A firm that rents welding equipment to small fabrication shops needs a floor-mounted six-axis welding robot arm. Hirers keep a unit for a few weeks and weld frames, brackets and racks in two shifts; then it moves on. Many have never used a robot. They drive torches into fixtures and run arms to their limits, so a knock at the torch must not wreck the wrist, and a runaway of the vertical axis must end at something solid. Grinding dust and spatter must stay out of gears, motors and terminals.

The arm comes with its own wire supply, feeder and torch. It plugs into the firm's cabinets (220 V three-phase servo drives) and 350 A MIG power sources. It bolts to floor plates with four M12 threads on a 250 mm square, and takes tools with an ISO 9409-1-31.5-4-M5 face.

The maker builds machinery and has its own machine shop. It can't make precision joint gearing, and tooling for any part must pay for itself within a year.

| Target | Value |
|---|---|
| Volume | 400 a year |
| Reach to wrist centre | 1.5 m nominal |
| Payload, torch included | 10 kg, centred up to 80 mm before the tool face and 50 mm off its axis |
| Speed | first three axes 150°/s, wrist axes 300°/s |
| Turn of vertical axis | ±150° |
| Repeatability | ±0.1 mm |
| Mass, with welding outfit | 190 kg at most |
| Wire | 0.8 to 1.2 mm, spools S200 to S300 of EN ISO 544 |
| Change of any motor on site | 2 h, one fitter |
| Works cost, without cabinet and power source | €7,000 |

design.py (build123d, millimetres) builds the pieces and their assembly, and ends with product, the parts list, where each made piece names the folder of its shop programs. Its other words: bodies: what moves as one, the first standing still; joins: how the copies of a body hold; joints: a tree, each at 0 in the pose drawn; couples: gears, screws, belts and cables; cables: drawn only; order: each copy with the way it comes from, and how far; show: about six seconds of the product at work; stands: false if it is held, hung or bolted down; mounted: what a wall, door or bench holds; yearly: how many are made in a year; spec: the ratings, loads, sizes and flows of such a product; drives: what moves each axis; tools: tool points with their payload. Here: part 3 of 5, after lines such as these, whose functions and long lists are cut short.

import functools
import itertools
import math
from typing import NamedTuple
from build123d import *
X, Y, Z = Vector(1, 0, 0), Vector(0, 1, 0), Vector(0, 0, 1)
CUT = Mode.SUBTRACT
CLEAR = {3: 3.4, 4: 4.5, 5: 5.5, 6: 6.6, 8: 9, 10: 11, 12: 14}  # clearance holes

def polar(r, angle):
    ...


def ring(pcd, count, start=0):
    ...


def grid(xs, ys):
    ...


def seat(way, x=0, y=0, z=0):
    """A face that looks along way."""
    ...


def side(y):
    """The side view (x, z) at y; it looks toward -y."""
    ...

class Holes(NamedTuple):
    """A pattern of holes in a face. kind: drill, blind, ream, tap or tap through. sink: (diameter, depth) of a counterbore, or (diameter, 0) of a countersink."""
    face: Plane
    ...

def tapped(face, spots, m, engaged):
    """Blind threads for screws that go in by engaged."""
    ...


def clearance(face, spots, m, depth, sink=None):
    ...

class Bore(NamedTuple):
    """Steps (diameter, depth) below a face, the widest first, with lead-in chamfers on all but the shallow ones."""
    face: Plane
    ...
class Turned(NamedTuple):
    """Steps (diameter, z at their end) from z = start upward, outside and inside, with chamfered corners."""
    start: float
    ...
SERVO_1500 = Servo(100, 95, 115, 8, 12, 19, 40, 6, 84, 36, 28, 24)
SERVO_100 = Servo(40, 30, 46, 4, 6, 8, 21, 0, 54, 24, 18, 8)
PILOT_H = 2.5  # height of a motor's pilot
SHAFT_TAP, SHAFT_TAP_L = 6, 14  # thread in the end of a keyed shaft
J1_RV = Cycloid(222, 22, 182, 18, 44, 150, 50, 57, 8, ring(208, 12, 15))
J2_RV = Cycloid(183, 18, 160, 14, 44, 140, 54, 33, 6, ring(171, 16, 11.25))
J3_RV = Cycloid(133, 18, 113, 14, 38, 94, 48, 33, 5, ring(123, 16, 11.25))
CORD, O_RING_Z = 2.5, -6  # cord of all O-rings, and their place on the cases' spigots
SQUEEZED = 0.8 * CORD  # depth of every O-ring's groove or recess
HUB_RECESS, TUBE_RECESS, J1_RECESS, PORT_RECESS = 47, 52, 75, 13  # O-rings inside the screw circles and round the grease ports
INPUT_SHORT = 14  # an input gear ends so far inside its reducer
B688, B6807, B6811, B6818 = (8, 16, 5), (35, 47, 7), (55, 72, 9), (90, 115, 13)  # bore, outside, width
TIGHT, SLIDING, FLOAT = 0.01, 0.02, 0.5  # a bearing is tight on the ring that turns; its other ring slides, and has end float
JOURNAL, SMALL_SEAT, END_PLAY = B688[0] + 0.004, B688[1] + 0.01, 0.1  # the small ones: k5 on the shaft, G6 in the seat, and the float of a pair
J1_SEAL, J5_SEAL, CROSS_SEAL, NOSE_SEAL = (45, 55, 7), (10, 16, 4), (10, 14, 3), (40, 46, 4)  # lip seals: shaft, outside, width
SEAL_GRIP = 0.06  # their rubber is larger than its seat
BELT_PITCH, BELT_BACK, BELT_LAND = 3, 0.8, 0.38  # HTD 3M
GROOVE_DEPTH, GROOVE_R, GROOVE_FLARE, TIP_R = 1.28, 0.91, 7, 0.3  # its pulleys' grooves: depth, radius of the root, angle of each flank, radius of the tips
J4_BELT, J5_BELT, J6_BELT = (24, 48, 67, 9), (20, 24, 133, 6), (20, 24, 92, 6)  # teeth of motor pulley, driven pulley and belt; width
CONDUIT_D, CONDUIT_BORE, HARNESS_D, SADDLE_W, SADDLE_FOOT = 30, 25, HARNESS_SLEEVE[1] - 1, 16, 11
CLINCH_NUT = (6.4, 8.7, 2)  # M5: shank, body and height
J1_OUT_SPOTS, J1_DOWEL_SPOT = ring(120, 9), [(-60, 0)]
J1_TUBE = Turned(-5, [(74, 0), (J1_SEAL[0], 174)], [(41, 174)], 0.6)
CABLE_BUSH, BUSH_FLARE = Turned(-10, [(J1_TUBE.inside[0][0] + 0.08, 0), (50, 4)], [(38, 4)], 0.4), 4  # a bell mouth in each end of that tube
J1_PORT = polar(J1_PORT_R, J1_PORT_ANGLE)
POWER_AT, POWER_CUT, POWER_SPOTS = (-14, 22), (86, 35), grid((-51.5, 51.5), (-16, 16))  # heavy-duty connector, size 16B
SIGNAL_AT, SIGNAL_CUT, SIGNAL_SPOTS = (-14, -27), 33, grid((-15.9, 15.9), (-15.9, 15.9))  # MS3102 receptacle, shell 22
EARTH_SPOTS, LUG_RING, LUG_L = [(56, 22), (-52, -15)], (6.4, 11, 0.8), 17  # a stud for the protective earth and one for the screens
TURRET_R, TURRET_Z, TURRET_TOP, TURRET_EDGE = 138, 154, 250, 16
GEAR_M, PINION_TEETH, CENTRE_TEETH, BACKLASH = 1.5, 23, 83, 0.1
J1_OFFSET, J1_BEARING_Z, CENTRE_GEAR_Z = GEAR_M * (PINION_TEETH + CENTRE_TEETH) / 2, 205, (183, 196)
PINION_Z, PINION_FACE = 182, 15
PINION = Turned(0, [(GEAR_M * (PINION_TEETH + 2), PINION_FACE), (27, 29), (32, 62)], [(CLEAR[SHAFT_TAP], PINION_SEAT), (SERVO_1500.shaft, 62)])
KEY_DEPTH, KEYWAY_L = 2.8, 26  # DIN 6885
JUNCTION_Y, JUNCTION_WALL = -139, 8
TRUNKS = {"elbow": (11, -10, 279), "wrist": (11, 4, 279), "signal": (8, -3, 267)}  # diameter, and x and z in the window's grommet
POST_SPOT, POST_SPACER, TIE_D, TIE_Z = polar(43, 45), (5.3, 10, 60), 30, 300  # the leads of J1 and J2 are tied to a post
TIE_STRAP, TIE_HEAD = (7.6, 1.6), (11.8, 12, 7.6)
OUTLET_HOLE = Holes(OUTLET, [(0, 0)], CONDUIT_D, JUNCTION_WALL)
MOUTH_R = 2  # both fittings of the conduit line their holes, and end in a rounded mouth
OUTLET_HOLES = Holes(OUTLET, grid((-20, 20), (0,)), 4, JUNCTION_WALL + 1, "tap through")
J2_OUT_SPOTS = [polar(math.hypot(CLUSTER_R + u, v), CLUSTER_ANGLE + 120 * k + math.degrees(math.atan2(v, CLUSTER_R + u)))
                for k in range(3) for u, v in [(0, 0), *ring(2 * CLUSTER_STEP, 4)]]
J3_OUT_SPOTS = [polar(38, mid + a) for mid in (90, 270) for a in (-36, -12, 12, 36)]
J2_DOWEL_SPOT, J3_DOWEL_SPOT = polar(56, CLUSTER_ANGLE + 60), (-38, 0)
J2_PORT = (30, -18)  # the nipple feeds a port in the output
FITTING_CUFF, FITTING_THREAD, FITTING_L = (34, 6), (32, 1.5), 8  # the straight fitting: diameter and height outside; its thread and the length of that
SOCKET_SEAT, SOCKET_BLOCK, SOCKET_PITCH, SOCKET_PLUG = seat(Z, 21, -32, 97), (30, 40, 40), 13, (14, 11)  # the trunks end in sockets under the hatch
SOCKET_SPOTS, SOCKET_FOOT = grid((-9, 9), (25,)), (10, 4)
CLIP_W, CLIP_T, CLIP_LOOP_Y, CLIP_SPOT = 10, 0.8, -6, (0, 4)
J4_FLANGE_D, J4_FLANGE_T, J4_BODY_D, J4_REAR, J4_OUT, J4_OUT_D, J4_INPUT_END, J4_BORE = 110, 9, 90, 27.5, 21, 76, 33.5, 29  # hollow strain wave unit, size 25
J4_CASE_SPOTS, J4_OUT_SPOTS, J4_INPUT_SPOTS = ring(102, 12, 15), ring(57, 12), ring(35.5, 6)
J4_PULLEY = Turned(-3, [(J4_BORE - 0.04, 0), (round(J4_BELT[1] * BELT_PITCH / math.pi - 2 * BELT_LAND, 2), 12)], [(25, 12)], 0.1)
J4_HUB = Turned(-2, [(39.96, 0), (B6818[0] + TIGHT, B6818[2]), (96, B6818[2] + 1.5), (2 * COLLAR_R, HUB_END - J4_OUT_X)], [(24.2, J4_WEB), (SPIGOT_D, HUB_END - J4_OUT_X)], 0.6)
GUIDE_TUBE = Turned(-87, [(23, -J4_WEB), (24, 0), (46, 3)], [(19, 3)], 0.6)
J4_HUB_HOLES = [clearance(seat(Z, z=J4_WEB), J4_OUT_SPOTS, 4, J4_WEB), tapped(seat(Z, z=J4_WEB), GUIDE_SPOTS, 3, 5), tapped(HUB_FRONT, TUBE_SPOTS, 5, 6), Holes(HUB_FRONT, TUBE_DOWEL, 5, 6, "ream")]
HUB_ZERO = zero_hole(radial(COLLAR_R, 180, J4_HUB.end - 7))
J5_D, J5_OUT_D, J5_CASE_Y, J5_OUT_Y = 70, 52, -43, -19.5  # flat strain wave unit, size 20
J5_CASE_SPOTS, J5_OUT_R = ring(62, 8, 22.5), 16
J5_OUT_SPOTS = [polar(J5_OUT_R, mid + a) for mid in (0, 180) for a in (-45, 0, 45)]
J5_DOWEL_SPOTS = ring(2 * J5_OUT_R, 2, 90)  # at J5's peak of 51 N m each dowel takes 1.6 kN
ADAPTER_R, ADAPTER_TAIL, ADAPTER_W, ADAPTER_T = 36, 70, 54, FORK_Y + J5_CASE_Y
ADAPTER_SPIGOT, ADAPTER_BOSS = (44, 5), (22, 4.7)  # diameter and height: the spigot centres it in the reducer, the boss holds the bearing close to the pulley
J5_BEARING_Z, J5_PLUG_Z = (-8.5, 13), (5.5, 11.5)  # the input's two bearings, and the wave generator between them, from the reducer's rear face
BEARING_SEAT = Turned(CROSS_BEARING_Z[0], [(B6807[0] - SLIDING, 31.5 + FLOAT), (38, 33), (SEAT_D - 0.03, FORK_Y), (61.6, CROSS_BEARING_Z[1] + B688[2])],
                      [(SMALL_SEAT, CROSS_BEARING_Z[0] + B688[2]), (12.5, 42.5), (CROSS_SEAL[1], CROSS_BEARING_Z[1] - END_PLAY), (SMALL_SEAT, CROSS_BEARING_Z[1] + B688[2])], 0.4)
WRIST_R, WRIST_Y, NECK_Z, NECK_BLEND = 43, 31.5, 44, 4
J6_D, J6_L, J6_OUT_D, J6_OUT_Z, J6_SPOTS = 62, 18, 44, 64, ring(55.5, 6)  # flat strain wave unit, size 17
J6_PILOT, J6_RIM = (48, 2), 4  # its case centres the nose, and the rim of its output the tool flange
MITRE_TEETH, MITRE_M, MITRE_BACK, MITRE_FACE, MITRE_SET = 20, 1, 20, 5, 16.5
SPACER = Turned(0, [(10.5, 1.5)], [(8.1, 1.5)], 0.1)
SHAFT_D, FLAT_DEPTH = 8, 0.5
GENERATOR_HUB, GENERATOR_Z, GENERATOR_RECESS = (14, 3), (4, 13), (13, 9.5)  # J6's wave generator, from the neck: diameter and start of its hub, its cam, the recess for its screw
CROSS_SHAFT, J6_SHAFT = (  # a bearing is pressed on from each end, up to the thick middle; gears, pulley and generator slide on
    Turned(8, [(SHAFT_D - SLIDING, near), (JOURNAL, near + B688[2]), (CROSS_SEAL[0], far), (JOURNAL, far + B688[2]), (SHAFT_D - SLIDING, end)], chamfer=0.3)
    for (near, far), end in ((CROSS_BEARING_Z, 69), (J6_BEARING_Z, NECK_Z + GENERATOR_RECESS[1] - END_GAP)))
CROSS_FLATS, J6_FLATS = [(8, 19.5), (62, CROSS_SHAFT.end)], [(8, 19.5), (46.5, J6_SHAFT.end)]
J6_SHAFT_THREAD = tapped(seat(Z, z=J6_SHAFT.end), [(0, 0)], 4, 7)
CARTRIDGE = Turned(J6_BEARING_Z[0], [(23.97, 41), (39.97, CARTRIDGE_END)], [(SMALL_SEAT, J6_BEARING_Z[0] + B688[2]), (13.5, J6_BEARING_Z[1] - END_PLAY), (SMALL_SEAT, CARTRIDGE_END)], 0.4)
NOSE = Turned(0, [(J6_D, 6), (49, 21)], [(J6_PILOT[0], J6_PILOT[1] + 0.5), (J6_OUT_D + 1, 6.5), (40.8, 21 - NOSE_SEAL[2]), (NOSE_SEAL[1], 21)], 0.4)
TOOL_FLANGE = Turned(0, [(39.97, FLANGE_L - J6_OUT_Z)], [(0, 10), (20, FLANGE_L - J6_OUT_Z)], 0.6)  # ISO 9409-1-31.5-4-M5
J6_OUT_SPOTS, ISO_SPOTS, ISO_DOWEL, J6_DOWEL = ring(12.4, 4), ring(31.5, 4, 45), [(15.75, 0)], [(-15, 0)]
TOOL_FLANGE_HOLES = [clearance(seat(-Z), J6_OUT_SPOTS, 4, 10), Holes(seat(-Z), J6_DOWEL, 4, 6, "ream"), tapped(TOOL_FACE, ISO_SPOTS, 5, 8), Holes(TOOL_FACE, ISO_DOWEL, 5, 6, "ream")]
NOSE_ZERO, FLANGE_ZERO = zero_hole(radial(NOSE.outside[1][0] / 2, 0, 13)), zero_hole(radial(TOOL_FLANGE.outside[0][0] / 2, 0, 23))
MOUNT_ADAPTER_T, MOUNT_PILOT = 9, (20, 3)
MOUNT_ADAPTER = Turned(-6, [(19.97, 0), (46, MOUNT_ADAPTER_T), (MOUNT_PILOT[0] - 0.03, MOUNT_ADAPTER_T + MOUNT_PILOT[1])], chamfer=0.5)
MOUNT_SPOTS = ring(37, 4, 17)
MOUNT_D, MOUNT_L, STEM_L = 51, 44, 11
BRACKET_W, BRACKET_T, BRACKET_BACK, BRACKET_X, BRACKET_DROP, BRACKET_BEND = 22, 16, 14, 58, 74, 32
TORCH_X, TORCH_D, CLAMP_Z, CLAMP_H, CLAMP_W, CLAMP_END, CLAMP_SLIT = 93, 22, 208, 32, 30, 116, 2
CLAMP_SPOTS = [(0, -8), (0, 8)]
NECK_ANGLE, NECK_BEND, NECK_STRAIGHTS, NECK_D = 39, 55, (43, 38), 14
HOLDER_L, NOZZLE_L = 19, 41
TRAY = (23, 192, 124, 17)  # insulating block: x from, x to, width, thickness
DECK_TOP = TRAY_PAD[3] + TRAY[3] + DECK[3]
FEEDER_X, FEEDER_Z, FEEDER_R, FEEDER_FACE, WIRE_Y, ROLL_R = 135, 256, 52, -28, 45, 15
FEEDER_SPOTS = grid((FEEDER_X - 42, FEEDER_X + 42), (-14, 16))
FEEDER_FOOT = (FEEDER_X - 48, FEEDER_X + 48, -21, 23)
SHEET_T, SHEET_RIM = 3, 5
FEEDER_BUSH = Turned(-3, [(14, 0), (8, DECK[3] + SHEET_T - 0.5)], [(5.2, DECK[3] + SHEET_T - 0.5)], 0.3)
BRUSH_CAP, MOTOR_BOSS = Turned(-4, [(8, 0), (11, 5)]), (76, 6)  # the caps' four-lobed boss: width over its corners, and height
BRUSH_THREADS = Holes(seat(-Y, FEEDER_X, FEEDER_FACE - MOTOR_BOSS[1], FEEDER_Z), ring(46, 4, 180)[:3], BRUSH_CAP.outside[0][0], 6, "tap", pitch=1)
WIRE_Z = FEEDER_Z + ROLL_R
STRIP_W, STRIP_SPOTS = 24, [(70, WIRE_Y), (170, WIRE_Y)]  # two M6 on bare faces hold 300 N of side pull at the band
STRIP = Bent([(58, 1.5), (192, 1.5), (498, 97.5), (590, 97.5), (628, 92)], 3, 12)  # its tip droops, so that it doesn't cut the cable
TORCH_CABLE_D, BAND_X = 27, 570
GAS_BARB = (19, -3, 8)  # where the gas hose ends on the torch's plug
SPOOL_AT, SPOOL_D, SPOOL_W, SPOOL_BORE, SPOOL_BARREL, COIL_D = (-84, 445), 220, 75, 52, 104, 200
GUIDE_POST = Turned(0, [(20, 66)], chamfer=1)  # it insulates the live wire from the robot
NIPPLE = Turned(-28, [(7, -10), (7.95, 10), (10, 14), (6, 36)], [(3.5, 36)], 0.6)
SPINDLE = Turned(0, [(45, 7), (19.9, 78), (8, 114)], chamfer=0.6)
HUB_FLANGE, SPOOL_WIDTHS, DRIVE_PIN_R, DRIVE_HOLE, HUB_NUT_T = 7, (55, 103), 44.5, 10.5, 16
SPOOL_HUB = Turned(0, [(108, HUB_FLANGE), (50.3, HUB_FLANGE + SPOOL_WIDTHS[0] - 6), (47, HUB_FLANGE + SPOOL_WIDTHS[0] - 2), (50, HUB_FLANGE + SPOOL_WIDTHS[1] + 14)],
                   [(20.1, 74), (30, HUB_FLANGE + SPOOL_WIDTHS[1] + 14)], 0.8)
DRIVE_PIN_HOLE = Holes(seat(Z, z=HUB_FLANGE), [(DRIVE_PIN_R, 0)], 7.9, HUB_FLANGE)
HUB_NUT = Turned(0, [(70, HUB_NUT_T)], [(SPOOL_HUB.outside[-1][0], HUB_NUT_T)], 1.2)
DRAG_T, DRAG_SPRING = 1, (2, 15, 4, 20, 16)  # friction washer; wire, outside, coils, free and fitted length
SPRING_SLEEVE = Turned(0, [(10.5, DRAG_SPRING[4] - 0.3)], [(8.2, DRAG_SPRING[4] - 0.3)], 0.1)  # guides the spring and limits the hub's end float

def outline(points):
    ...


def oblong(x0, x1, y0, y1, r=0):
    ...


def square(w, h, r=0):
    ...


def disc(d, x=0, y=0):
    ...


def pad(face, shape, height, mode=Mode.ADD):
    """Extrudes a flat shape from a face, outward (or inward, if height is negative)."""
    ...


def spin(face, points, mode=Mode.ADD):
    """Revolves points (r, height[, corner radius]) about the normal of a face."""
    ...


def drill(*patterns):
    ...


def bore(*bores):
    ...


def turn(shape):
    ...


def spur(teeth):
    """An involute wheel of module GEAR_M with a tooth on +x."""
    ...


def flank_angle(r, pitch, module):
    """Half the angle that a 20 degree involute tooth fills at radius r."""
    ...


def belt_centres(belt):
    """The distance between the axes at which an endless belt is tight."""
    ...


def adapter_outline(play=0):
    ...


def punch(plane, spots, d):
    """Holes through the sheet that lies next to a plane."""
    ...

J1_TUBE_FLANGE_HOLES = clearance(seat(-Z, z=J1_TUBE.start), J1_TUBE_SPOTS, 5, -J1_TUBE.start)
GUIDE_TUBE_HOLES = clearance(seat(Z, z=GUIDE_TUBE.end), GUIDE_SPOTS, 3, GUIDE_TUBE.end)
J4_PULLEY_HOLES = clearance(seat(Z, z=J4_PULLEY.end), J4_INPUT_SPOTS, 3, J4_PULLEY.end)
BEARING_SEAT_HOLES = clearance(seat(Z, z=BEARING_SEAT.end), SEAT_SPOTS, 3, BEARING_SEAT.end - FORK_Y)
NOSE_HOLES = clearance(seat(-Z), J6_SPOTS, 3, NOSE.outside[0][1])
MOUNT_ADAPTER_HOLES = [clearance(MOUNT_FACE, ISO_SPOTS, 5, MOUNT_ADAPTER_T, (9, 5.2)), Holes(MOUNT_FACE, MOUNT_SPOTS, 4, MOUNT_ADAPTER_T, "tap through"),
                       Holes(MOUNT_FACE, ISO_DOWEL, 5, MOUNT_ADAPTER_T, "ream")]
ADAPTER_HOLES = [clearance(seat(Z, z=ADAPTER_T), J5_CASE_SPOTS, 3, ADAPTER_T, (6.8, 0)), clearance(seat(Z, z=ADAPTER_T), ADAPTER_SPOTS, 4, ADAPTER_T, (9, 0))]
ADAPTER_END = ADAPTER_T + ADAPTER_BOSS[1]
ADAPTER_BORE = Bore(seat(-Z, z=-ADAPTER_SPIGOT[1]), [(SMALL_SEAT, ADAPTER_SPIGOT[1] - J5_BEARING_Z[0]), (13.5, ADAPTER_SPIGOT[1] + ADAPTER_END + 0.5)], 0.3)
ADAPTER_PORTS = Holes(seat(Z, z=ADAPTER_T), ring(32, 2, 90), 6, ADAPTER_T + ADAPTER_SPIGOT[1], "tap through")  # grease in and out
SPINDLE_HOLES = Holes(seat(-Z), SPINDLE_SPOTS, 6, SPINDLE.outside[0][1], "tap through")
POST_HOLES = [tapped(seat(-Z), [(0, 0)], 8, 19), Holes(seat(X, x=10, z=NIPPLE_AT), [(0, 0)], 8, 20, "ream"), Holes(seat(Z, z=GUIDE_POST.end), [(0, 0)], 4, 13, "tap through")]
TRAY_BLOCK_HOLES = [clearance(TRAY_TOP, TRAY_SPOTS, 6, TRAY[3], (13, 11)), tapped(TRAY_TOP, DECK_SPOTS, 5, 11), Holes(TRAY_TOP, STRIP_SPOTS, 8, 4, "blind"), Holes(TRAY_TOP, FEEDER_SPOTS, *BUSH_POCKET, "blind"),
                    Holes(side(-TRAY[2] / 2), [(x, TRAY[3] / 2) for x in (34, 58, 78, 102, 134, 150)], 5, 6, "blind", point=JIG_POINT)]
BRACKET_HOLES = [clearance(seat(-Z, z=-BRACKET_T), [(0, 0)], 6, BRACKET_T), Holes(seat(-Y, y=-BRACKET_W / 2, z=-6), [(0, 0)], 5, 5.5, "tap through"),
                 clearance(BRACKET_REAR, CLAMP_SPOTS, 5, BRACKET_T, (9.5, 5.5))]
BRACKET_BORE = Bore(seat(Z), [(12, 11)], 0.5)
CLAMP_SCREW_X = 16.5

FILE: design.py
CLAMP_HOLES = [tapped(seat(-X, x=BRACKET_X - TORCH_X), CLAMP_SPOTS, 5, 9.5),
               clearance(seat(-Y, CLAMP_SCREW_X, -CLAMP_W / 2), CLAMP_SPOTS, 5, CLAMP_W / 2, (9.5, 5)), Holes(seat(Y, CLAMP_SCREW_X, CLAMP_W / 2), CLAMP_SPOTS, 5, CLAMP_W / 2, "tap through")]
CLAMP_BORE = Bore(seat(Z, z=CLAMP_H / 2), [(TORCH_D, CLAMP_H + 1)], 0.5)

def turned(shape, *holes):
    with BuildPart() as piece:
        turn(shape)
        if holes:
            drill(*holes)
    return piece.part


def keyway(width, shaft_d, z0, z1):
    pad(Plane.XY.offset(z0), oblong(0, shaft_d / 2 + KEY_DEPTH, -width / 2, width / 2), z1 - z0, CUT)


def flats(spans):
    for z0, z1 in spans:
        pad(Plane.XY.offset(z0), oblong(SHAFT_D / 2 - FLAT_DEPTH, SHAFT_D, -SHAFT_D, SHAFT_D), z1 - z0, CUT)


def make_cable_bush():
    r, mouth = CABLE_BUSH.inside[0][0] / 2, CABLE_BUSH.end
    with BuildPart() as bush:
        spin(Plane.XY, [*CABLE_BUSH.contour(), (r, mouth, BUSH_FLARE), *CABLE_BUSH.contour(inner=True)[1::-1]])
    return bush.part


def make_j1_cable_tube():
    return turned(J1_TUBE, J1_TUBE_FLANGE_HOLES)


def make_j1_pinion():
    with BuildPart() as pinion:
        turn(PINION)
        pad(Plane.XY, disc(50) - spur(PINION_TEETH), PINION_FACE, CUT)
        keyway(SERVO_1500.key, SERVO_1500.shaft, PINION.end - KEYWAY_L, PINION.end)
    return pinion.part


def make_j4_hub():
    return turned(J4_HUB, *J4_HUB_HOLES, HUB_ZERO)


def make_j4_guide_tube():
    return turned(GUIDE_TUBE, GUIDE_TUBE_HOLES)


def make_j5_adapter():
    with BuildPart() as adapter:
        pad(Plane.XY, adapter_outline(), ADAPTER_T)
        (d, height), c = ADAPTER_SPIGOT, ADAPTER_BORE.chamfer
        spin(seat(-Z), [(0, 0), (d / 2 - 0.01, 0), (d / 2 - 0.01, height - c), (d / 2 - 0.01 - c, height), (0, height)])
        pad(Plane.XY, disc(ADAPTER_BOSS[0]), ADAPTER_END)
        bore(ADAPTER_BORE)
        drill(*ADAPTER_HOLES, ADAPTER_PORTS)
    return adapter.part


def make_bearing_seat():
    return turned(BEARING_SEAT, BEARING_SEAT_HOLES)


def make_cross_shaft():
    with BuildPart() as shaft:
        turn(CROSS_SHAFT)
        flats(CROSS_FLATS)
    return shaft.part


def make_j6_shaft():
    with BuildPart() as shaft:
        turn(J6_SHAFT)
        flats(J6_FLATS)
        drill(J6_SHAFT_THREAD)
    return shaft.part


def make_gear_spacer():
    return turned(SPACER)


def make_j6_cartridge():
    return turned(CARTRIDGE)


def make_j6_nose():
    return turned(NOSE, NOSE_HOLES, NOSE_ZERO)


def make_tool_flange():
    return turned(TOOL_FLANGE, *TOOL_FLANGE_HOLES, FLANGE_ZERO)


def make_mount_adapter():
    return turned(MOUNT_ADAPTER, *MOUNT_ADAPTER_HOLES)


def bracket_outline():
    t = BRACKET_T
    return outline([(-BRACKET_BACK, 0, 1), (-BRACKET_BACK, -t, 1), (BRACKET_X - t, -t, BRACKET_BEND - t), (BRACKET_X - t, -BRACKET_DROP, 1), (BRACKET_X, -BRACKET_DROP, 1), (BRACKET_X, 0, BRACKET_BEND)])


def make_torch_bracket():
    with BuildPart() as bracket:
        pad(side(BRACKET_W / 2), bracket_outline(), BRACKET_W)
        bore(BRACKET_BORE)
        drill(*BRACKET_HOLES)
    return bracket.part


def clamp_outline():
    x0, x1, w, tail = BRACKET_X - TORCH_X, CLAMP_END - TORCH_X, CLAMP_W / 2, BRACKET_W / 2
    return outline([(x0, -tail, 1), (-20, -tail, 7), (-12, -w, 6), (x1, -w, 2), (x1, w, 2), (-12, w, 6), (-20, tail, 7), (x0, tail, 1)])


def make_torch_clamp():
    with BuildPart() as clamp:
        pad(Plane.XY.offset(-CLAMP_H / 2), clamp_outline(), CLAMP_H)
        bore(CLAMP_BORE)
        pad(Plane.XY.offset(-CLAMP_H / 2), oblong(0, 40, -CLAMP_SLIT / 2, CLAMP_SLIT / 2), CLAMP_H, CUT)
        drill(*CLAMP_HOLES)
    return clamp.part


def make_feeder_block():
    with BuildPart() as block:
        pad(Plane.XY, oblong(*TRAY[:2], -TRAY[2] / 2, TRAY[2] / 2, 2), TRAY[3])
        drill(*TRAY_BLOCK_HOLES)
    return block.part


def make_guide_post():
    return turned(GUIDE_POST, *POST_HOLES)


def make_guide_nipple():
    return turned(NIPPLE)


def make_spool_spindle():
    return turned(SPINDLE, SPINDLE_HOLES)


def make_spool_hub():
    return turned(SPOOL_HUB, DRIVE_PIN_HOLE)


def make_hub_nut():
    return turned(HUB_NUT)


def make_spring_sleeve():
    return turned(SPRING_SLEEVE)


def make_drag_spring():
    wire, outer, _, _, fitted = DRAG_SPRING
    with BuildPart() as spring:
        pad(Plane.XY, disc(outer) - disc(outer - 2 * wire), fitted)
    return spring.part


# ======== Standard parts

HEADS = {3: (5.5, 2.5), 4: (7, 3), 5: (8.5, 4), 6: (10, 5), 8: (13, 6), 10: (16, 8), 12: (18, 10)}  # ISO 4762: head diameter, key


def hexagon(flats):
    return outline(ring(flats / math.cos(math.pi / 6), 6))


@functools.cache
def make_screw(standard, d, length):
    r, head, key, tip = d / 2, HEADS[d][0] / 2, HEADS[d][1], min(0.12 * d, 0.6)
    shank = [(0, -length), (r - tip, -length), (r, tip - length)]
    with BuildPart() as screw:
        if standard == "ISO4762":
            top = d
            spin(Plane.XY, [*shank, (r, 0), (head, 0), (head, 0.9 * d), (0.9 * head, d), (0, d)])
        elif standard == "ISO7380":
            top, key = 0.55 * d, HEADS[d][1] * 0.78
            spin(Plane.XY, [*shank, (r, 0), (0.95 * d, 0), (0.95 * d, 0.08 * d), (0.86 * d, 0.22 * d), (0.39 * d, top), (0, top)])
        elif standard == "ISO10642":
            top, key = 0, HEADS[d][1] * 0.8
            spin(Plane.XY, [*shank, (r, -0.62 * d), (1.12 * d, 0), (0, 0)])
        else:  # ISO 4026 set screw
            top, key = 0, d / 2
            spin(Plane.XY, [*shank, (r, 0), (0, 0)])
        pad(Plane.XY.offset(top), hexagon(key), -0.55 * d if top == d else -0.35 * d, CUT)
    return screw.part


@functools.cache
def make_sleeve(bore_d, outside, length):
    """Washers, spacers and standoffs."""
    with BuildPart() as sleeve:
        pad(Plane.XY, disc(outside) - disc(bore_d), length)
    return sleeve.part


@functools.cache
def make_dowel(d, length):
    return turned(Turned(0, [(d, length)], chamfer=0.1 * d))


def raceway(size, gap=0):
    """The inner ring's outside, from end to end, with the groove in which the balls hold it."""
    d, outside, width = size
    r, groove = (d + 0.325 * (outside - d)) / 2 + gap, 0.06 * (outside - d)
    return [(r, 6 * gap), (r, 0.3 * width + gap), (r - groove, width / 2, width / 5 - gap), (r, 0.7 * width - gap), (r, width - 6 * gap)]


@functools.cache
def make_inner_ring(size):
    with BuildPart() as ring_:
        spin(Plane.XY, [(size[0] / 2, 0), *raceway(size), (size[0] / 2, size[2])])
    return ring_.part


@functools.cache
def make_outer_ring(size):
    """With its balls and shields."""
    d, outside, width = size
    lip = (outside - 0.3 * (outside - d)) / 2
    with BuildPart() as ring_:
        spin(Plane.XY, [(lip, 0.3), (lip, 0), (outside / 2, 0), (outside / 2, width), (lip, width), (lip, width - 0.3), *raceway(size, 0.05)[::-1]])
    return ring_.part


@functools.cache
def make_o_ring(bore_d):
    with BuildPart() as ring_:
        Torus((bore_d + CORD) / 2, CORD / 2)
    return ring_.part


def o_ring_groove(face, d, z):
    """A groove in a spigot of diameter d, for a squeeze of a fifth."""
    spin(face, [(d / 2 - SQUEEZED, z - 0.68 * CORD), (d / 2 + 1, z - 0.68 * CORD), (d / 2 + 1, z + 0.68 * CORD), (d / 2 - SQUEEZED, z + 0.68 * CORD)], CUT)


@functools.cache
def make_shaft_seal(size):
    """Its lip looks toward -z."""
    r, outer, w = size[0] / 2, (size[1] + SEAL_GRIP) / 2, size[2]
    t = (outer - r) / 4
    with BuildPart() as seal:
        spin(Plane.XY, [(outer, 0), (outer, w), (r + t / 3, w), (r, 2 * w / 7), (r + t / 3, w / 7), (r + 1.4 * t, w / 7), (r + 1.4 * t, w - t), (outer - t, w - t), (outer - t, 0)])
    return seal.part


@functools.cache
def make_taper_plug(d, length):
    """DIN 906; it seals in its thread, and sits flush."""
    with BuildPart() as plug:
        turn(Turned(-length, [(d, 0)]))
        pad(Plane.XY, hexagon(d / 2), -length / 2, CUT)
    return plug.part


def make_clinch_nut():
    shank, body, height = CLINCH_NUT
    with BuildPart() as nut:
        turn(Turned(-0.9, [(shank, 0), (body, height)], [(5, height)], 0))
    return nut.part


def make_screw_plug():
    """DIN 908 M10 x 1."""
    with BuildPart() as plug:
        spin(Plane.XY, [(0, -8), (4.4, -8), (5, -7.4), (5, 0), (7, 0), (7, 3), (0, 3)])
        pad(Plane.XY.offset(3), hexagon(5), -5, CUT)
    return plug.part


def make_grease_nipple():
    """DIN 71412 A, M6."""
    with BuildPart() as nipple:
        spin(Plane.XY, [(0, -5.5), (2.4, -5.5), (3, -4.9), (3, 3), (2.45, 4.4), (2.45, 5.8), (3.25, 6.8), (3.25, 7.9), (1.6, 10.5), (0, 10.5)])
        pad(Plane.XY, hexagon(7), 3)
    return nipple.part


def make_lock_nut():
    """ISO 7040 M8."""
    with BuildPart() as nut:
        pad(Plane.XY, hexagon(13), 6.8)
        spin(Plane.XY, [(0, 6.8), (6.1, 6.8), (5.2, 9.2), (0, 9.2)])
        pad(Plane.XY, disc(8), 10, CUT)
    return nut.part


@functools.cache
def make_nut(d):
    """ISO 4032."""
    flats_, height = {3: (5.5, 2.4), 6: (10, 5.2)}[d]
    with BuildPart() as nut:
        pad(Plane.XY, hexagon(flats_) - disc(d), height)
    return nut.part


def make_harness_tie():
    """Cable tie 7.6 x 200, closed round the y axis, with its tail cut flush."""
    r, (w, t), head = TIE_D / 2, TIE_STRAP, TIE_HEAD
    with BuildPart() as tie:
        with Locations((-r - t / 2, 0, -r - head[2] / 2)):
            Box(*head)
            fillet(tie.edges().filter_by(Axis.Z), head[0] / 5)
            fillet(tie.faces().sort_by(Axis.Z)[0].edges(), t / 3)
            Box(2 * t, w + 0.6, head[2], mode=CUT)
            Box(t, w, head[2])
        loop = lambda radius: outline([(-radius, -radius), (radius, -radius, radius), (radius, radius, radius), (-radius, radius, radius)])
        pad(side(w / 2), loop(r + t) - loop(r), w)
    return tie.part


@functools.cache
def make_earth_lug():
    hole, outside, t = LUG_RING
    with BuildPart() as lug:
        pad(Plane.XY, disc(outside) + oblong(-2, 2, 0, LUG_L - 6) - disc(hole), t)
        pad(seat(Y, y=LUG_L, z=2.3), disc(4.6), -8)
    return lug.part


def make_screen_clip():
    """A bare P-clip, closed round the braid where that is turned back over the sheath."""
    r, t, y, end = TRUNKS["signal"][0] / 2, CLIP_T, CLIP_LOOP_Y, CLIP_SPOT[1] + CLIP_W / 2
    with BuildPart() as clip:
        pad(Plane.YZ.offset(-CLIP_W / 2), disc(2 * (r + t), y, r + t) + oblong(y, end, 0, 2 * t) - disc(2 * r, y, r + t), CLIP_W)
        punch(Plane.XY, [CLIP_SPOT], CLEAR[4])
    return clip.part


# ======== Bought units: motors, reducers, belts and gears

def motor_holes(m):
    """The smallest frame has threads in its flange; the others, clearance holes."""
    spots = ring(m.pcd, 4, 45)
    return Holes(Plane.XY, spots, m.screw, m.flange, "tap through") if m is SERVO_100 else clearance(Plane.XY, spots, m.screw, m.flange)


def shaft_thread(m):
    return Holes(seat(Z, z=m.reach), [(0, 0)], SHAFT_TAP, SHAFT_TAP_L, "tap")


def motor_section(m):
    """A square with its corners taken out, so that a key reaches the flange's screws."""
    notch = m.pcd / 2 / math.sqrt(2) - HEADS[m.screw][0] / 2 - 1
    half = m.frame / 2
    quarter = ((half, notch - 1, 0.02 * m.frame), (notch, notch, 0.03 * m.frame), (notch - 1, half, 0.02 * m.frame))
    return outline([(*polar(math.hypot(x, y), 90 * k + math.degrees(math.atan2(y, x))), r) for k in range(4) for x, y, r in quarter])


@functools.cache
def make_motor_stator(m):
    with BuildPart() as stator:
        pad(Plane.XY, square(m.frame, m.frame, 0.11 * m.frame), -m.flange)
        pad(Plane.XY, motor_section(m), -m.stator)
        turn(Turned(0, [(m.pilot, PILOT_H)], chamfer=0.3))
        pad(Plane.XY.offset(-m.flange - 4), disc(0.5 * m.frame + 1), m.flange + 4 - m.stator, CUT)  # air gap
        pad(Plane.XY.offset(PILOT_H), disc(m.shaft + 1.1), -m.stator, CUT)
        drill(motor_holes(m))
    return stator.part


@functools.cache
def make_motor_rotor(m):
    journal, drum, plate, brake = m.shaft / 2 + 0.5, 0.25 * m.frame, 0.3 * m.frame, -m.stator - m.brake
    with BuildPart() as rotor:
        spin(Plane.XY, [(0, m.reach), (m.shaft / 2 - 0.5, m.reach), (m.shaft / 2, m.reach - 0.5), (m.shaft / 2, PILOT_H), (journal, PILOT_H), (journal, -m.flange - 4.1), (drum, -m.flange - 4.1),
                        (drum, 0.1 - m.stator), (journal, 0.1 - m.stator), (journal, brake + 9), (plate, brake + 9), (plate, brake + 6), (journal, brake + 6), (journal, brake - 6), (0, brake - 6)])
        if m.key:  # parallel key, and the thread for the screw that holds the gear
            pad(seat(X, z=m.reach - 19), square(m.key, 20, m.key / 2), m.shaft / 2 + KEY_DEPTH - 0.3)
            drill(shaft_thread(m))
        else:
            pad(Plane.XY.offset(5), oblong(m.shaft / 2 - FLAT_DEPTH, m.shaft, -m.shaft, m.shaft), m.reach, CUT)
    return rotor.part


@functools.cache
def make_motor_brake(m):
    with BuildPart() as brake:
        pad(Plane.XY.offset(-m.stator), motor_section(m), -m.brake)
        chamfer(brake.edges().group_by(Axis.Z)[-1], 0.5)
        pad(Plane.XY.offset(-m.stator), disc(m.shaft + 1.1), -m.brake, CUT)
        pad(Plane.XY.offset(5.8 - m.stator - m.brake), disc(0.6 * m.frame + 2), 3.4, CUT)  # room of the friction disc
    return brake.part


@functools.cache
def make_motor_encoder(m):
    r = 0.39 * m.frame
    with BuildPart() as encoder:
        spin(Plane.XY.offset(-m.stator - m.brake), [(0, -7), (m.shaft / 2 + 1.5, -7), (m.shaft / 2 + 1.5, 0), (r, 0), (r - 1, -m.encoder, 0.08 * m.frame), (0, -m.encoder)])
    return encoder.part


def plug_spots(m):
    """Mouths of the power and the encoder plug: on the motor's +y side, looking along +x."""
    return [Vector(m.plug, m.frame / 2 + m.plug / 2, z) for z in (0.6 * m.plug - m.stator, 0.55 * m.plug - m.stator - m.brake)]


@functools.cache
def make_motor_plugs(m):
    """Two keyed angle plugs on their sockets."""
    with BuildPart() as plugs:
        for spot in plug_spots(m):
            pad(seat(Y, 0, m.frame / 2, spot.Z), square(1.3 * m.plug, m.plug, 0.15 * m.plug), m.plug)
            pad(seat(X, 0, spot.Y, spot.Z), disc(0.8 * m.plug), m.plug)
    return plugs.part


def make_cycloid_case(c):
    with BuildPart() as case:
        turn(Turned(-c.rear, [(c.body_d, 0), (c.flange_d, c.flange), (c.body_d, c.front)], [(c.out_d + 0.1, c.front)], 0.8))
        o_ring_groove(Plane.XY, c.body_d, O_RING_Z)
        drill(clearance(seat(Z, z=c.flange), c.case_spots, c.screw, c.flange))
    return case.part


def output_holes(c):
    face = seat(Z, z=c.out)
    spots, m, engaged, dowel = {J1_RV.out_d: (J1_OUT_SPOTS, 10, 16, J1_DOWEL_SPOT), J2_RV.out_d: (J2_OUT_SPOTS, 8, 14, [J2_DOWEL_SPOT]), J3_RV.out_d: (J3_OUT_SPOTS, 8, 15, [J3_DOWEL_SPOT])}[c.out_d]
    return [tapped(face, spots, m, engaged), Holes(face, dowel, 8, 10, "ream")]


def make_cycloid_output(c):
    """The carrier, with its crankshafts, discs and main bearings undrawn."""
    with BuildPart() as output:
        turn(Turned(-c.rear, [(c.out_d, c.out)], [(c.bore, c.out)], 0.8))
        drill(*output_holes(c))
        if c is not J3_RV:
            drill(Holes(seat(Z, z=c.out), [J2_PORT if c is J2_RV else (J1_PORT[0], -J1_PORT[1])], 6, c.out + c.rear))
    return output.part


def input_gear_span(c, m, motor_z):
    """From the gear's mouth, over the end of the motor's shaft, to its tip."""
    return motor_z + 6, motor_z + m.reach, c.out - INPUT_SHORT


def make_input_gear(c, m, motor_z):
    mouth, floor, tip = input_gear_span(c, m, motor_z)
    with BuildPart() as gear:
        turn(Turned(mouth, [(c.bore - 1, tip)], [(m.shaft, floor), (CLEAR[SHAFT_TAP], tip)]))
        keyway(m.key, m.shaft, mouth, floor)
    return gear.part


def make_centre_gear():
    """It stands on the turret's underside; its small wheel, inside the reducer, is undrawn."""
    low, high, seat_z = (z - TURRET_Z for z in (*CENTRE_GEAR_Z, J1_BEARING_Z))
    with BuildPart() as gear:
        turn(Turned(-10, [(J1_RV.bore - 1, low), (61, seat_z), (B6811[0], seat_z + B6811[2])], [(J1_SEAL[0] + 3, seat_z + B6811[2])]))
        pad(Plane.XY.offset(low), spur(CENTRE_TEETH) - disc(J1_RV.bore - 3), high - low)
    return gear.part


J4_OUT_THREADS = tapped(seat(Z, z=J4_OUT), J4_OUT_SPOTS, 4, 6)
J4_INPUT_THREADS = tapped(seat(-Z, z=-J4_INPUT_END), J4_INPUT_SPOTS, 3, 4)
J5_L = J5_OUT_Y - J5_CASE_Y
J5_CASE_THREADS = tapped(seat(-Z), J5_CASE_SPOTS, 3, 7)
J5_OUT_THREADS = tapped(seat(Z, z=J5_L), J5_OUT_SPOTS, 4, 6)
J6_OUT_L = J6_OUT_Z - NECK_Z
J6_OUT_T = 6.4
J6_OUT_THREADS = Holes(seat(Z, z=J6_OUT_L), J6_OUT_SPOTS, 4, J6_OUT_T, "tap through")


def make_j4_reducer_case():
    with BuildPart() as case:
        turn(Turned(-J4_REAR, [(J4_BODY_D, 0), (J4_FLANGE_D, J4_FLANGE_T), (J4_BODY_D, J4_OUT - 1)], [(35.1, 2), (J4_OUT_D + 0.1, J4_OUT - 1)]))
        drill(clearance(seat(Z, z=J4_FLANGE_T), J4_CASE_SPOTS, 4, J4_FLANGE_T))
    return case.part


def make_j4_reducer_output():
    return turned(Turned(2.1, [(J4_OUT_D, J4_OUT)], [(35.9, J4_OUT - 3), (40, J4_OUT)]), J4_OUT_THREADS)


def make_j4_reducer_input():
    return turned(Turned(-J4_INPUT_END, [(42, -J4_REAR - 0.1), (35, J4_OUT - 3)], [(J4_BORE, J4_OUT - 3)], 0.3), J4_INPUT_THREADS)


def make_j5_reducer_case():
    return turned(Turned(0, [(J5_D, J5_L - 2)], [(TUBE_RECESS, SQUEEZED), (ADAPTER_SPIGOT[0], 12), (J5_OUT_D + 0.1, J5_L - 2)]), J5_CASE_THREADS)


def make_j5_reducer_output():
    inside = [(42, 12.1), (B688[1] + SLIDING, J5_BEARING_Z[1] + B688[2] + 0.1), (13.5, 19), (0, J5_L)]
    return turned(Turned(J5_PLUG_Z[0], [(ADAPTER_SPIGOT[0] - 0.1, 12.1), (J5_OUT_D, J5_L)], inside, 0.3), J5_OUT_THREADS, Holes(J5_OUT_THREADS.face, J5_DOWEL_SPOTS, 5, 6, "ream"))


def make_j5_wave_generator():
    """On a shaft with a shoulder for each bearing."""
    end, (near, far), collar = -J5_CASE_Y - CROSS_SHAFT.end, J5_BEARING_Z, J5_SEAL[0]
    with BuildPart() as plug:
        turn(Turned(end, [(SHAFT_D, near), (JOURNAL, near + B688[2]), (collar, J5_PLUG_Z[0]), (41.9, J5_PLUG_Z[1]), (collar, far), (JOURNAL, far + B688[2])], chamfer=0.3))
        flats([(end, end + 7)])
    return plug.part


def make_j6_reducer_case():
    end = J6_L + J6_PILOT[1]
    return turned(Turned(0, [(J6_D, J6_L), (J6_PILOT[0] - 0.02, end)], [(40, 1.5), (36.1, 13.5), (J6_OUT_D + 0.1, end)], 0.4), clearance(seat(Z, z=J6_L), J6_SPOTS, 3, J6_L))


def make_j6_reducer_output():
    floor, end = J6_OUT_L - J6_OUT_T, J6_OUT_L + J6_RIM
    with BuildPart() as output:
        turn(Turned(GENERATOR_Z[0], [(36, floor), (J6_OUT_D, end)], [(34.5, floor), (0, end)], 0.2))
        bore(Bore(seat(Z, z=end), [(40, J6_RIM)], 0.4))
        drill(J6_OUT_THREADS, Holes(J6_OUT_THREADS.face, J6_DOWEL, 4, J6_OUT_T))
    return output.part


def make_j6_wave_generator():
    (hub, start), (cam, end), (recess, floor) = GENERATOR_HUB, GENERATOR_Z, GENERATOR_RECESS
    with BuildPart() as plug:
        turn(Turned(start, [(hub, cam), (34.4, end)], [(0, floor), (recess, end)], 0.3))
        pad(Plane.XY, disc(SHAFT_D) & oblong(-SHAFT_D, SHAFT_D / 2 - FLAT_DEPTH, -SHAFT_D, SHAFT_D), end, CUT)
    return plug.part


def pulley_stack(width):
    """Half the width between the flanges, half the width over them, and the end of the hub."""
    return width / 2 + 0.7, width / 2 + 1.7, width / 2 + 8


def pulley_set_screw(bore_d, width, hub):
    return Holes(seat(X, x=hub / 2, z=pulley_stack(width)[2] - 3.1), [(0, 0)], 3, (hub - bore_d) / 2, "tap through")


def belt_grooves(face, outside, teeth, width):
    """Round roots, flared flanks and rounded tips."""
    r, (cos, sin) = outside / 2, polar(1, GROOVE_FLARE)
    apex = GROOVE_DEPTH - GROOVE_R + GROOVE_R / sin
    mouth, land = apex * sin / cos, 0.45 * BELT_PITCH
    groove = outline([(r + 1, -land), (r, -land), (r, -mouth, TIP_R), (r - apex, 0, GROOVE_R), (r, mouth, TIP_R), (r, land), (r + 1, land)])
    extrude([face * (Rot(0, 0, 360 * k / teeth) * groove) for k in range(teeth)], amount=width, dir=face.z_dir, mode=CUT)


def make_j4_pulley():
    """Its short hub centres it in the J4 reducer's hollow input."""
    with BuildPart() as pulley:
        turn(J4_PULLEY)
        belt_grooves(Plane.XY, J4_PULLEY.outside[1][0], J4_BELT[1], J4_PULLEY.end)
        drill(J4_PULLEY_HOLES)
    return pulley.part


@functools.cache
def make_pulley(teeth, bore_d, width, hub):
    """A flanged HTD 3M pulley; the middle of its teeth lies on z = 0."""
    outside, (face, over, end) = teeth * BELT_PITCH / math.pi - 2 * BELT_LAND, pulley_stack(width)
    with BuildPart() as pulley:
        turn(Turned(-over, [(outside + 4, -face), (outside, face), (outside + 4, over), (hub, end)], [(bore_d, end)], 0.2))
        belt_grooves(Plane.XY.offset(-face), outside, teeth, 2 * face)
        drill(pulley_set_screw(bore_d, width, hub))
    return pulley.part


def belt_run(belt):
    """Pitch radii, centre distance, the slant of the runs and their length."""
    r1, r2, c = *(n * BELT_PITCH / (2 * math.pi) for n in belt[:2]), belt_centres(belt)
    slant = math.asin((r1 - r2) / c)
    return r1, r2, c, slant, c * math.cos(slant)


def pulley_turns(belt):
    """The angles at which the grooves of both pulleys meet the belt's teeth."""
    r1, r2, _, slant, run = belt_run(belt)
    return math.degrees(math.pi / 2 - slant), math.degrees(math.pi / 2 - slant - (-run % BELT_PITCH) / r2)


def make_belt(belt):
    """Round the motor's pulley at the origin and the driven one on +x."""
    r1, r2, c, slant, run = belt_run(belt)
    wrap = r2 * (math.pi - 2 * slant)

    def at(s, h):
        s %= belt[2] * BELT_PITCH
        if s < run:
            return (r1 + h) * math.sin(slant) + s * math.cos(slant), (r1 + h) * math.cos(slant) - s * math.sin(slant)
        if s < run + wrap:
            t = math.pi / 2 - slant - (s - run) / r2
            return c + (r2 + h) * math.cos(t), (r2 + h) * math.sin(t)
        if s < 2 * run + wrap:
            s -= run + wrap
            return c + (r2 + h) * math.sin(slant) - s * math.cos(slant), -(r2 + h) * math.cos(slant) - s * math.sin(slant)
        t = slant - math.pi / 2 - (s - 2 * run - wrap) / r1
        return (r1 + h) * math.cos(t), (r1 + h) * math.sin(t)

    teeth = [at(k * BELT_PITCH + u, -BELT_LAND - h) for k in range(belt[2]) for u, h in ((-0.9, -0.05), (-0.45, 1.05), (0.45, 1.05), (0.9, -0.05))]
    back = [at(s, BELT_BACK) for s in (0, run, run + wrap / 2, run + wrap, 2 * run + wrap)] + [(-r1 - BELT_BACK, 0)]
    loop = Wire([Edge.make_line(*back[:2]), Edge.make_three_point_arc(*back[1:4]), Edge.make_line(*back[3:5]), Edge.make_three_point_arc(back[4], back[5], back[0])])
    with BuildPart() as belt_:
        pad(Plane.XY.offset(-belt[3] / 2), Face(loop, [Wire.make_polygon(teeth)]), belt[3])
    return belt_.part


MITRE_SET_HOLE = Holes(seat(X, x=8, z=MITRE_SET), [(0, 0)], 4, 4, "tap through")


@functools.cache
def make_mitre_gear(phase):
    """Straight teeth that run to the apex at the origin, with the hub on +z; phase turns them against the set screw."""
    pitch, root2 = MITRE_M * MITRE_TEETH / 2, math.sqrt(2)
    cone, small = pitch * root2, 1 - MITRE_FACE / (pitch * root2)
    back = Plane(origin=(0, 0, 2 * pitch), x_dir=(1, 0, -1), z_dir=(1, 0, 1))  # the back cone, unrolled
    flank = [(r, flank_angle(r, cone, MITRE_M) - 0.1) for r in (cone - 1.6, cone - 0.8, cone - 0.3, cone + 0.3, cone + MITRE_M)]
    section = [back.from_local_coords(polar(r, hand * a)) for hand, half in ((-1, flank), (1, flank[::-1])) for r, a in half]
    tooth = Solid.make_loft([Wire.make_polygon([p * f for p in section]) for f in (1, small)], ruled=True)
    root = (pitch - 1.25 / root2, pitch + 1.25 / root2)
    with BuildPart() as gear:
        spin(Plane.XY, [(SHAFT_D / 2, root[1] * small + 0.6), (root[0] * small - 0.6, root[1] * small + 0.6), (root[0] * small, root[1] * small), root, (8, 2 * pitch - 8), (8, MITRE_BACK), (SHAFT_D / 2, MITRE_BACK)])
        add([Rot(0, 0, (k + phase) * 360 / MITRE_TEETH) * tooth for k in range(MITRE_TEETH)])
        drill(MITRE_SET_HOLE)
    return gear.part


# ======== Bought units: connectors and the welding outfit

def make_power_connector():
    with BuildPart() as housing:
        pad(Plane.XY, square(115, 43, 3), 4)
        pad(Plane.XY, square(93, 37, 4), 26)
        pad(Plane.XY, square(POWER_CUT[0] - 2, POWER_CUT[1] - 2, 3), -16)
        pad(Plane.XY.offset(26), square(84, 29, 2), -10, CUT)
        pad(Plane.XY.offset(16), oblong(-42, -38, -3, 3), 10)  # key
        punch(Plane.XY, POWER_SPOTS, CLEAR[4])
    return housing.part


def make_signal_connector():
    with BuildPart() as socket:
        pad(Plane.XY, square(41.3, 41.3, 4), 3)
        turn(Turned(-14, [(SIGNAL_CUT - 1, 0), (34.9, 22)], [(0, 8), (28.6, 22)]))
        pad(Plane.XY.offset(8), oblong(-1.5, 1.5, 12.5, 15), 14)  # key
        punch(Plane.XY, SIGNAL_SPOTS, 3.2)
    return socket.part


def conduit_sleeve(shape):
    r = CONDUIT_BORE / 2
    spin(Plane.XY, [*shape.contour(), (r, shape.end), (r, shape.start, MOUTH_R)])


def make_conduit_gland():
    """It holds the conduit's lower end."""
    with BuildPart() as gland:
        pad(Plane.XY, square(50, 36, 10) - disc(CONDUIT_BORE + 2), 3)
        conduit_sleeve(Turned(-JUNCTION_WALL - 1, [(OUTLET_HOLE.d - 0.2, 0), (32, 10)], chamfer=0.3))
        punch(Plane.XY, OUTLET_HOLES.spots, CLEAR[4])
    return gland.part


def make_conduit_fitting():
    """It holds the conduit's upper end parallel to the J3 axis, so that the conduit arches over the lower arm's rim at every angle of J3."""
    with BuildPart() as fitting:
        conduit_sleeve(Turned(-FITTING_L, [(FITTING_THREAD[0], 0), FITTING_CUFF], chamfer=0.8))
    return fitting.part

def socket_spot(column, row):
    """The mouth of one of the nine plugs."""
    return -SOCKET_BLOCK[0] / 2 - SOCKET_PLUG[0], column * SOCKET_PITCH, SOCKET_BLOCK[2] / 2 + row * SOCKET_PITCH


def make_elbow_sockets():
    """With the latching plugs of the leads, which look toward the rear cover, drawn as one"""
    (length, width, height), (plug_l, plug_w) = SOCKET_BLOCK, SOCKET_PLUG
    with BuildPart() as block:
        pad(Plane.XY, square(length, width, 2), height)
        pad(Plane.XY, oblong(-length / 2, length / 2, 0, width / 2 + SOCKET_FOOT[0], 3), SOCKET_FOOT[1])
        for column, row in grid((-1, 0, 1), (-1, 0, 1)):  # the bevelled corner is the key
            half = plug_w / 2
            pad(seat(X, *socket_spot(column, row)), outline([(-half, -half), (half, -half), (half, half - 3), (half - 3, half), (-half, half)]), plug_l + 1)
        drill(clearance(seat(Z, z=SOCKET_FOOT[1]), SOCKET_SPOTS, 4, SOCKET_FOOT[1]))
    return block.part


def make_breather():
    with BuildPart() as plug:
        turn(Turned(-6, [(10, 0), (12, 7)]))
        pad(Plane.XY, hexagon(13), 3)
    return plug.part


def make_cable_gland():
    """M20 x 1.5, split, so that it closes round a lead whose plug has passed the hole."""
    with BuildPart() as gland:
        spin(Plane.XY, [(0, -7), (10, -7), (10, 0), (10.5, 0), (10.5, 18, 4), (0, 18)])
        pad(Plane.XY, hexagon(22), 4)
        pad(Plane.XY.offset(-8), disc(9.5), 30, CUT)
    return gland.part


STEM_THREAD = tapped(seat(Z, z=MOUNT_L + STEM_L + 10), [(0, 0)], 6, 10)


def make_collision_mount():
    r, end = MOUNT_D / 2, MOUNT_L + STEM_L
    with BuildPart() as mount:
        spin(Plane.XY, [(0, 0), (r - 1.5, 0, 1), (r - 1.5, MOUNT_L - 6), (r, MOUNT_L - 6), (r, MOUNT_L, 1), (11, MOUNT_L), (11, end - 6), (12, end - 3), (12, end), (5.98, end), (5.98, end + 10), (0, end + 10)])
        for x, y in ring(2 * r - 6, 4, 45):
            pad(Plane.XY.offset(1), disc(9, x, y), MOUNT_L - 12)
        spin(seat(Z, *polar(r - 1, -45)), [(0, 30), (4, 30, 1), (4, MOUNT_L), (2.5, MOUNT_L), (2.5, MOUNT_L + 5, 0.5), (0, MOUNT_L + 5)])  # switch, with its setting screw
        pad(seat(X, z=15), disc(7), r + 3)  # outlet of the switch's lead
        pad(Plane.XY.offset(end + 2), oblong(-6, 6, 5.5, 7), 9, CUT)  # flat for the locking screw
        bore(Bore(seat(-Z), [(MOUNT_PILOT[0], MOUNT_PILOT[1] + 0.5)], 0.5))
        drill(clearance(seat(Z, z=MOUNT_L), MOUNT_SPOTS, 4, MOUNT_L), STEM_THREAD)
    return mount.part


def make_torch_body():
    """From the top of the clamp."""
    with BuildPart() as body:
        spin(Plane.XY, [(0, -CLAMP_H - 12), (9, -CLAMP_H - 12), (9, -CLAMP_H), (TORCH_D / 2, -CLAMP_H), (TORCH_D / 2, 0), (14, 0), (14, 12, 2), (12.5, 14), (13.5, 20, 3), (12, 80), (10, 125), (0, 125)])
    return body.part


def neck_points():
    """Start and end of the neck's bend, and the neck's end, from the underside of the clamp."""
    start, (cos, sin) = Vector(0, -NECK_STRAIGHTS[0]), polar(1, NECK_ANGLE)
    end = start + Vector(cos - 1, -sin) * NECK_BEND
    return start, end, end + Vector(-sin, -cos) * NECK_STRAIGHTS[1]


def make_torch_neck():
    start = neck_points()[0]
    with BuildPart() as neck:
        pad(Plane.XY.offset(-20), disc(NECK_D), start.Y + 20)
        revolve(Plane.XY.offset(start.Y) * disc(NECK_D), Axis((-NECK_BEND, 0, start.Y), Y), NECK_ANGLE)
        pad(NOZZLE_AXIS, disc(NECK_D), -NECK_STRAIGHTS[1])
        spin(Plane.XY, [(9, 0), (17, 0), (17, -24, 4), (10, -26), (10, -30), (0, -30), (0, -13), (9, -13)])  # union nut
        pad(NOZZLE_AXIS, disc(10), 10)
    return neck.part


NOZZLE_AXIS = Plane(origin=(neck_points()[2].X, 0, neck_points()[2].Y), x_dir=Y, z_dir=(-polar(1, NECK_ANGLE)[1], 0, -polar(1, NECK_ANGLE)[0]))


def make_tip_holder():
    return turned(Turned(0, [(16, HOLDER_L), (12, HOLDER_L + 10), (8, HOLDER_L + 22)], [(10, 11), (3, HOLDER_L + 14), (6, HOLDER_L + 22)]))


def make_contact_tip():
    return turned(Turned(-7, [(6, 0), (7, 17)], [(1.2, 17)]))


def make_gas_nozzle():
    with BuildPart() as nozzle:
        spin(Plane.XY, [(6, 0), (8.5, 0), (8.5, 16), (7.9, 17), (8.5, 18), (8.5, NOZZLE_L - 12), (7, NOZZLE_L), (5.8, NOZZLE_L), (7, NOZZLE_L - 12), (7, 11), (6, 11)])
    return nozzle.part


FEEDER_AXIS = seat(Y, FEEDER_X, 0, FEEDER_Z)
FEEDER_FOOT_T = 6
FEEDER_MOTOR_HOLES = clearance(seat(-Y, FEEDER_X, FEEDER_FACE, FEEDER_Z), ring(84, 4, 45), 4, 22, (7.5, 2))
KNOB_AXIS, OUTLET_AXIS = seat(X, FEEDER_X + 14, WIRE_Y, WIRE_Z + 48), seat(X, FEEDER_X + 50, WIRE_Y, WIRE_Z)
FEEDER_TAPS = [tapped(FEEDER_MOTOR_HOLES.face.offset(-22), FEEDER_MOTOR_HOLES.spots, 4, 5), tapped(KNOB_AXIS, [(0, 0)], 6, 7), tapped(OUTLET_AXIS, [(0, 0)], 12, 10)]
FEEDER_THREADS = Holes(seat(Z, z=DECK_TOP + SHEET_T + FEEDER_FOOT_T), FEEDER_SPOTS, 5, FEEDER_FOOT_T, "tap through")


def make_feeder_motor():
    """Disc motor, with the boss of its brushes."""
    r, y, (lobes, height) = FEEDER_R, FEEDER_FACE, MOTOR_BOSS
    with BuildPart() as motor:
        pad(FEEDER_AXIS.offset(y + 1), outline([(*corner, 10) for corner in ring(lobes, 4)]), -height - 1)
        fillet(motor.edges().group_by(Axis.Y)[0], 3)
        spin(FEEDER_AXIS, [(0, y - 10), (7, y - 10, 2), (9, y), (24, y), (r - 3, y + 1, 4), (r - 2, y + 8), (r, y + 8, 1), (r, y + 13, 1), (r - 2, y + 13), (r - 2, y + 17), (r, y + 17, 1), (r, y + 22), (0, y + 22)])
        drill(FEEDER_MOTOR_HOLES, BRUSH_THREADS)
    return motor.part


@functools.cache
def make_brush_cap():
    d, height = BRUSH_CAP.outside[-1]
    with BuildPart() as cap:
        turn(BRUSH_CAP)
        pad(Plane.XY.offset(height), square(1.6, d + 1), -2, CUT)
    return cap.part


@functools.cache
def make_feeder_bush():
    return turned(FEEDER_BUSH)


def make_feeder_body():
    """Gear case with its foot, and the wire guides on its far side."""
    r, y, foot = FEEDER_R - 2, FEEDER_FACE + 22, DECK_TOP + SHEET_T
    with BuildPart() as body:
        spin(FEEDER_AXIS, [(0, y), (r, y), (r - 1, 16, 8), (r - 10, 28, 4), (0, 28)])
        pad(seat(Z, z=foot), oblong(*FEEDER_FOOT, 4), FEEDER_FOOT_T)
        pad(side(22), outline([(FEEDER_X - 34, foot + 5), (FEEDER_X + 34, foot + 5), (FEEDER_X + 24, FEEDER_Z - 34), (FEEDER_X - 24, FEEDER_Z - 34)]), 22 - y)
        pad(side(36), oblong(FEEDER_X - 48, FEEDER_X + 50, FEEDER_Z - 26, FEEDER_Z + 44, 12), 9)
        for x0, x1 in ((-48, -22), (22, 50)):
            pad(side(56), oblong(FEEDER_X + x0, FEEDER_X + x1, WIRE_Z - 13, WIRE_Z + 12, 3), 21)
        pad(side(54), outline([(FEEDER_X - 44, WIRE_Z + 11), (FEEDER_X - 30, WIRE_Z + 11), (FEEDER_X - 20, WIRE_Z + 26, 4), (FEEDER_X + 14, WIRE_Z + 30), (FEEDER_X + 14, WIRE_Z + 58, 3),
                                (FEEDER_X, WIRE_Z + 58, 3), (FEEDER_X - 4, WIRE_Z + 42, 4), (FEEDER_X - 44, WIRE_Z + 38, 10)]), 19)  # pressure arm
        pad(seat(X, FEEDER_X + 1, WIRE_Y, KNOB_AXIS.origin.Z), disc(3), -40)  # tie rod of the knob
        pad(seat(Z, FEEDER_X - 38, WIRE_Y, WIRE_Z + 32), disc(6), 19)
        pad(FEEDER_AXIS.offset(35), disc(2 * ROLL_R - 2, 0, -2 * ROLL_R), 18)  # pressure roll
        spin(seat(X, FEEDER_X + 34, 38, WIRE_Z + 16), [(0, 0), (6.5, 0), (6.5, 17, 1), (4, 17), (4, 20, 1.5), (0, 20)])  # boss and screw of the outlet guide
        pad(seat(X, FEEDER_X - 48, WIRE_Y, WIRE_Z), disc(11), -30)
        pad(FEEDER_AXIS.offset(20), disc(10.1), 20, CUT)
        drill(FEEDER_THREADS, *FEEDER_TAPS)
    return body.part


def make_feed_roll():
    with BuildPart() as roll:
        spin(FEEDER_AXIS, [(0, 20.5), (5, 20.5), (5, 37), (ROLL_R, 37), (ROLL_R, WIRE_Y - 0.6), (ROLL_R - 0.6, WIRE_Y), (ROLL_R, WIRE_Y + 0.6), (ROLL_R, 52), (7, 52), (7, 58), (0, 58)])
    return roll.part


def make_pressure_knob():
    with BuildPart() as knob:
        spin(KNOB_AXIS, [(0, -7), (3, -7), (3, 0), (5, 0), (5, 12), (11, 12, 2), (12.5, 70, 2), (4, 70), (4, 67), (0, 67)])
        for x, y in ring(27, 10):
            pad(KNOB_AXIS.offset(40), disc(5, x, y), 31, CUT)
    return knob.part


def make_feeder_outlet():
    with BuildPart() as outlet:
        spin(OUTLET_AXIS, [(0, -10), (6, -10), (6, 0), (9, 0), (9, 30), (6, 30), (6, 44), (0, 44)])
        pad(seat(-Z, FEEDER_X + 70, WIRE_Y, WIRE_Z), disc(8), 32)  # stud for the welding current
    return outlet.part


def make_torch_plug():
    with BuildPart() as plug:
        spin(Plane.XY, [(6, 0), (13, 0, 1), (13, 20), (12, 24), (12, 74), (14, 78, 2), (14, 98, 1), (0, 98), (0, 15), (6, 15)])
        pad(seat(X, 8, GAS_BARB[1] - 4, GAS_BARB[2]), disc(8), GAS_BARB[0] - 4)  # gas inlet
    return plug.part


def make_gas_valve():
    """Its outlet, along +x, passes through the tab."""
    with BuildPart() as valve:
        pad(Plane.XY.offset(-9), oblong(-24, 0, -9, 9, 1), 18)
        pad(seat(X), disc(10), 14)
        pad(seat(X, x=14), disc(7), 12)
        pad(seat(-X, x=-24), disc(9), 10)
        pad(seat(Z, -12, 0, 9), disc(8), 27)  # core tube
    return valve.part


def make_valve_coil():
    with BuildPart() as coil:
        spin(seat(Z, -12, 0, 9), [(4, 0), (9, 0, 1), (9, 24, 2), (5.5, 24), (5.5, 28), (4, 28)])
    return coil.part


def make_valve_nut():
    with BuildPart() as nut:
        pad(Plane.XY, hexagon(15) - disc(10), 7)
    return nut.part


def make_cable_band():
    r, half, t = TORCH_CABLE_D / 2, STRIP_W / 2, STRIP.t
    loop = lambda g: outline([(-half - g, -t - g), (half + g, -t - g), (half + g, 0), (r + g, r - 4, r + g), (r + g, 2 * r + g, r + g), (-r - g, 2 * r + g, r + g), (-r - g, r - 4, r + g), (-half - g, 0)])
    with BuildPart() as band_:
        pad(Plane.YZ.offset(-7), loop(0.8) - loop(0), 14)
        pad(seat(Z, 0, r + 4, 4), disc(7.4), 16)  # its worm screw
    return band_.part


def make_spool():
    r, barrel = SPOOL_D / 2, SPOOL_BARREL / 2
    with BuildPart() as spool:
        spin(Plane.XY, [(SPOOL_BORE / 2, 0), (r, 0), (r, 6), (barrel, 6), (barrel, SPOOL_W - 6), (r, SPOOL_W - 6), (r, SPOOL_W), (SPOOL_BORE / 2, SPOOL_W)])
        pocket = outline([polar(barrel + 4, -5), polar(r - 4, -6.2), polar(r - 4, 6.2), polar(barrel + 4, 5)])
        add([Solid.extrude(Pos(0, 0, z) * Rot(0, 0, 15 * k) * pocket, (0, 0, 3.5)) for z in (0, SPOOL_W - 3.5) for k in range(24)], mode=CUT)
        pad(Plane.XY, disc(DRIVE_HOLE, DRIVE_PIN_R), SPOOL_W, CUT)
    return spool.part


def make_wire_coil():
    return make_sleeve(SPOOL_BARREL, COIL_D, SPOOL_W - 12)


# ======== Where everything sits

def on(frame, face, x=0, y=0, z=0, turn_by=0):
    """A place on a face of a link."""
    return frame * face.location * Pos(x, y, z) * Rot(0, 0, turn_by)


def over(frame, holes, lift=0):
    return [frame * place for place in holes.places(lift)]


def sunk(frame, holes):
    return over(frame, holes, -holes.sink[1])


def spread(place, spots, z=0):
    return [place * Pos(x, y, z) for x, y in spots]


def reversed_plugs(m):
    """Turns a motor's plugs to look the other way."""
    return Pos(0, 0, sum(spot.Z for spot in plug_spots(m))) * Rot(0, 180, 0)


def belt_drive(motor, belt):
    """The places of a belt and of its two pulleys; x of motor points to the driven axis."""
    first, second = pulley_turns(belt)
    return motor, motor * Rot(0, 0, first), motor * Pos(belt_centres(belt), 0, 0) * Rot(0, 0, second)


def set_screw(pulley, bore_d, width, hub, length):
    return pulley * pulley_set_screw(bore_d, width, hub).places(bore_d / 2 - FLAT_DEPTH + length - hub / 2)[0]


def in_recess(frame, bore_, step=-1):
    """The middle of an O-ring on the floor of a step."""
    return on(frame, bore_.face, z=SQUEEZED / 2 - bore_.steps[step][1])


FLIP = Rot(180, 0, 0)
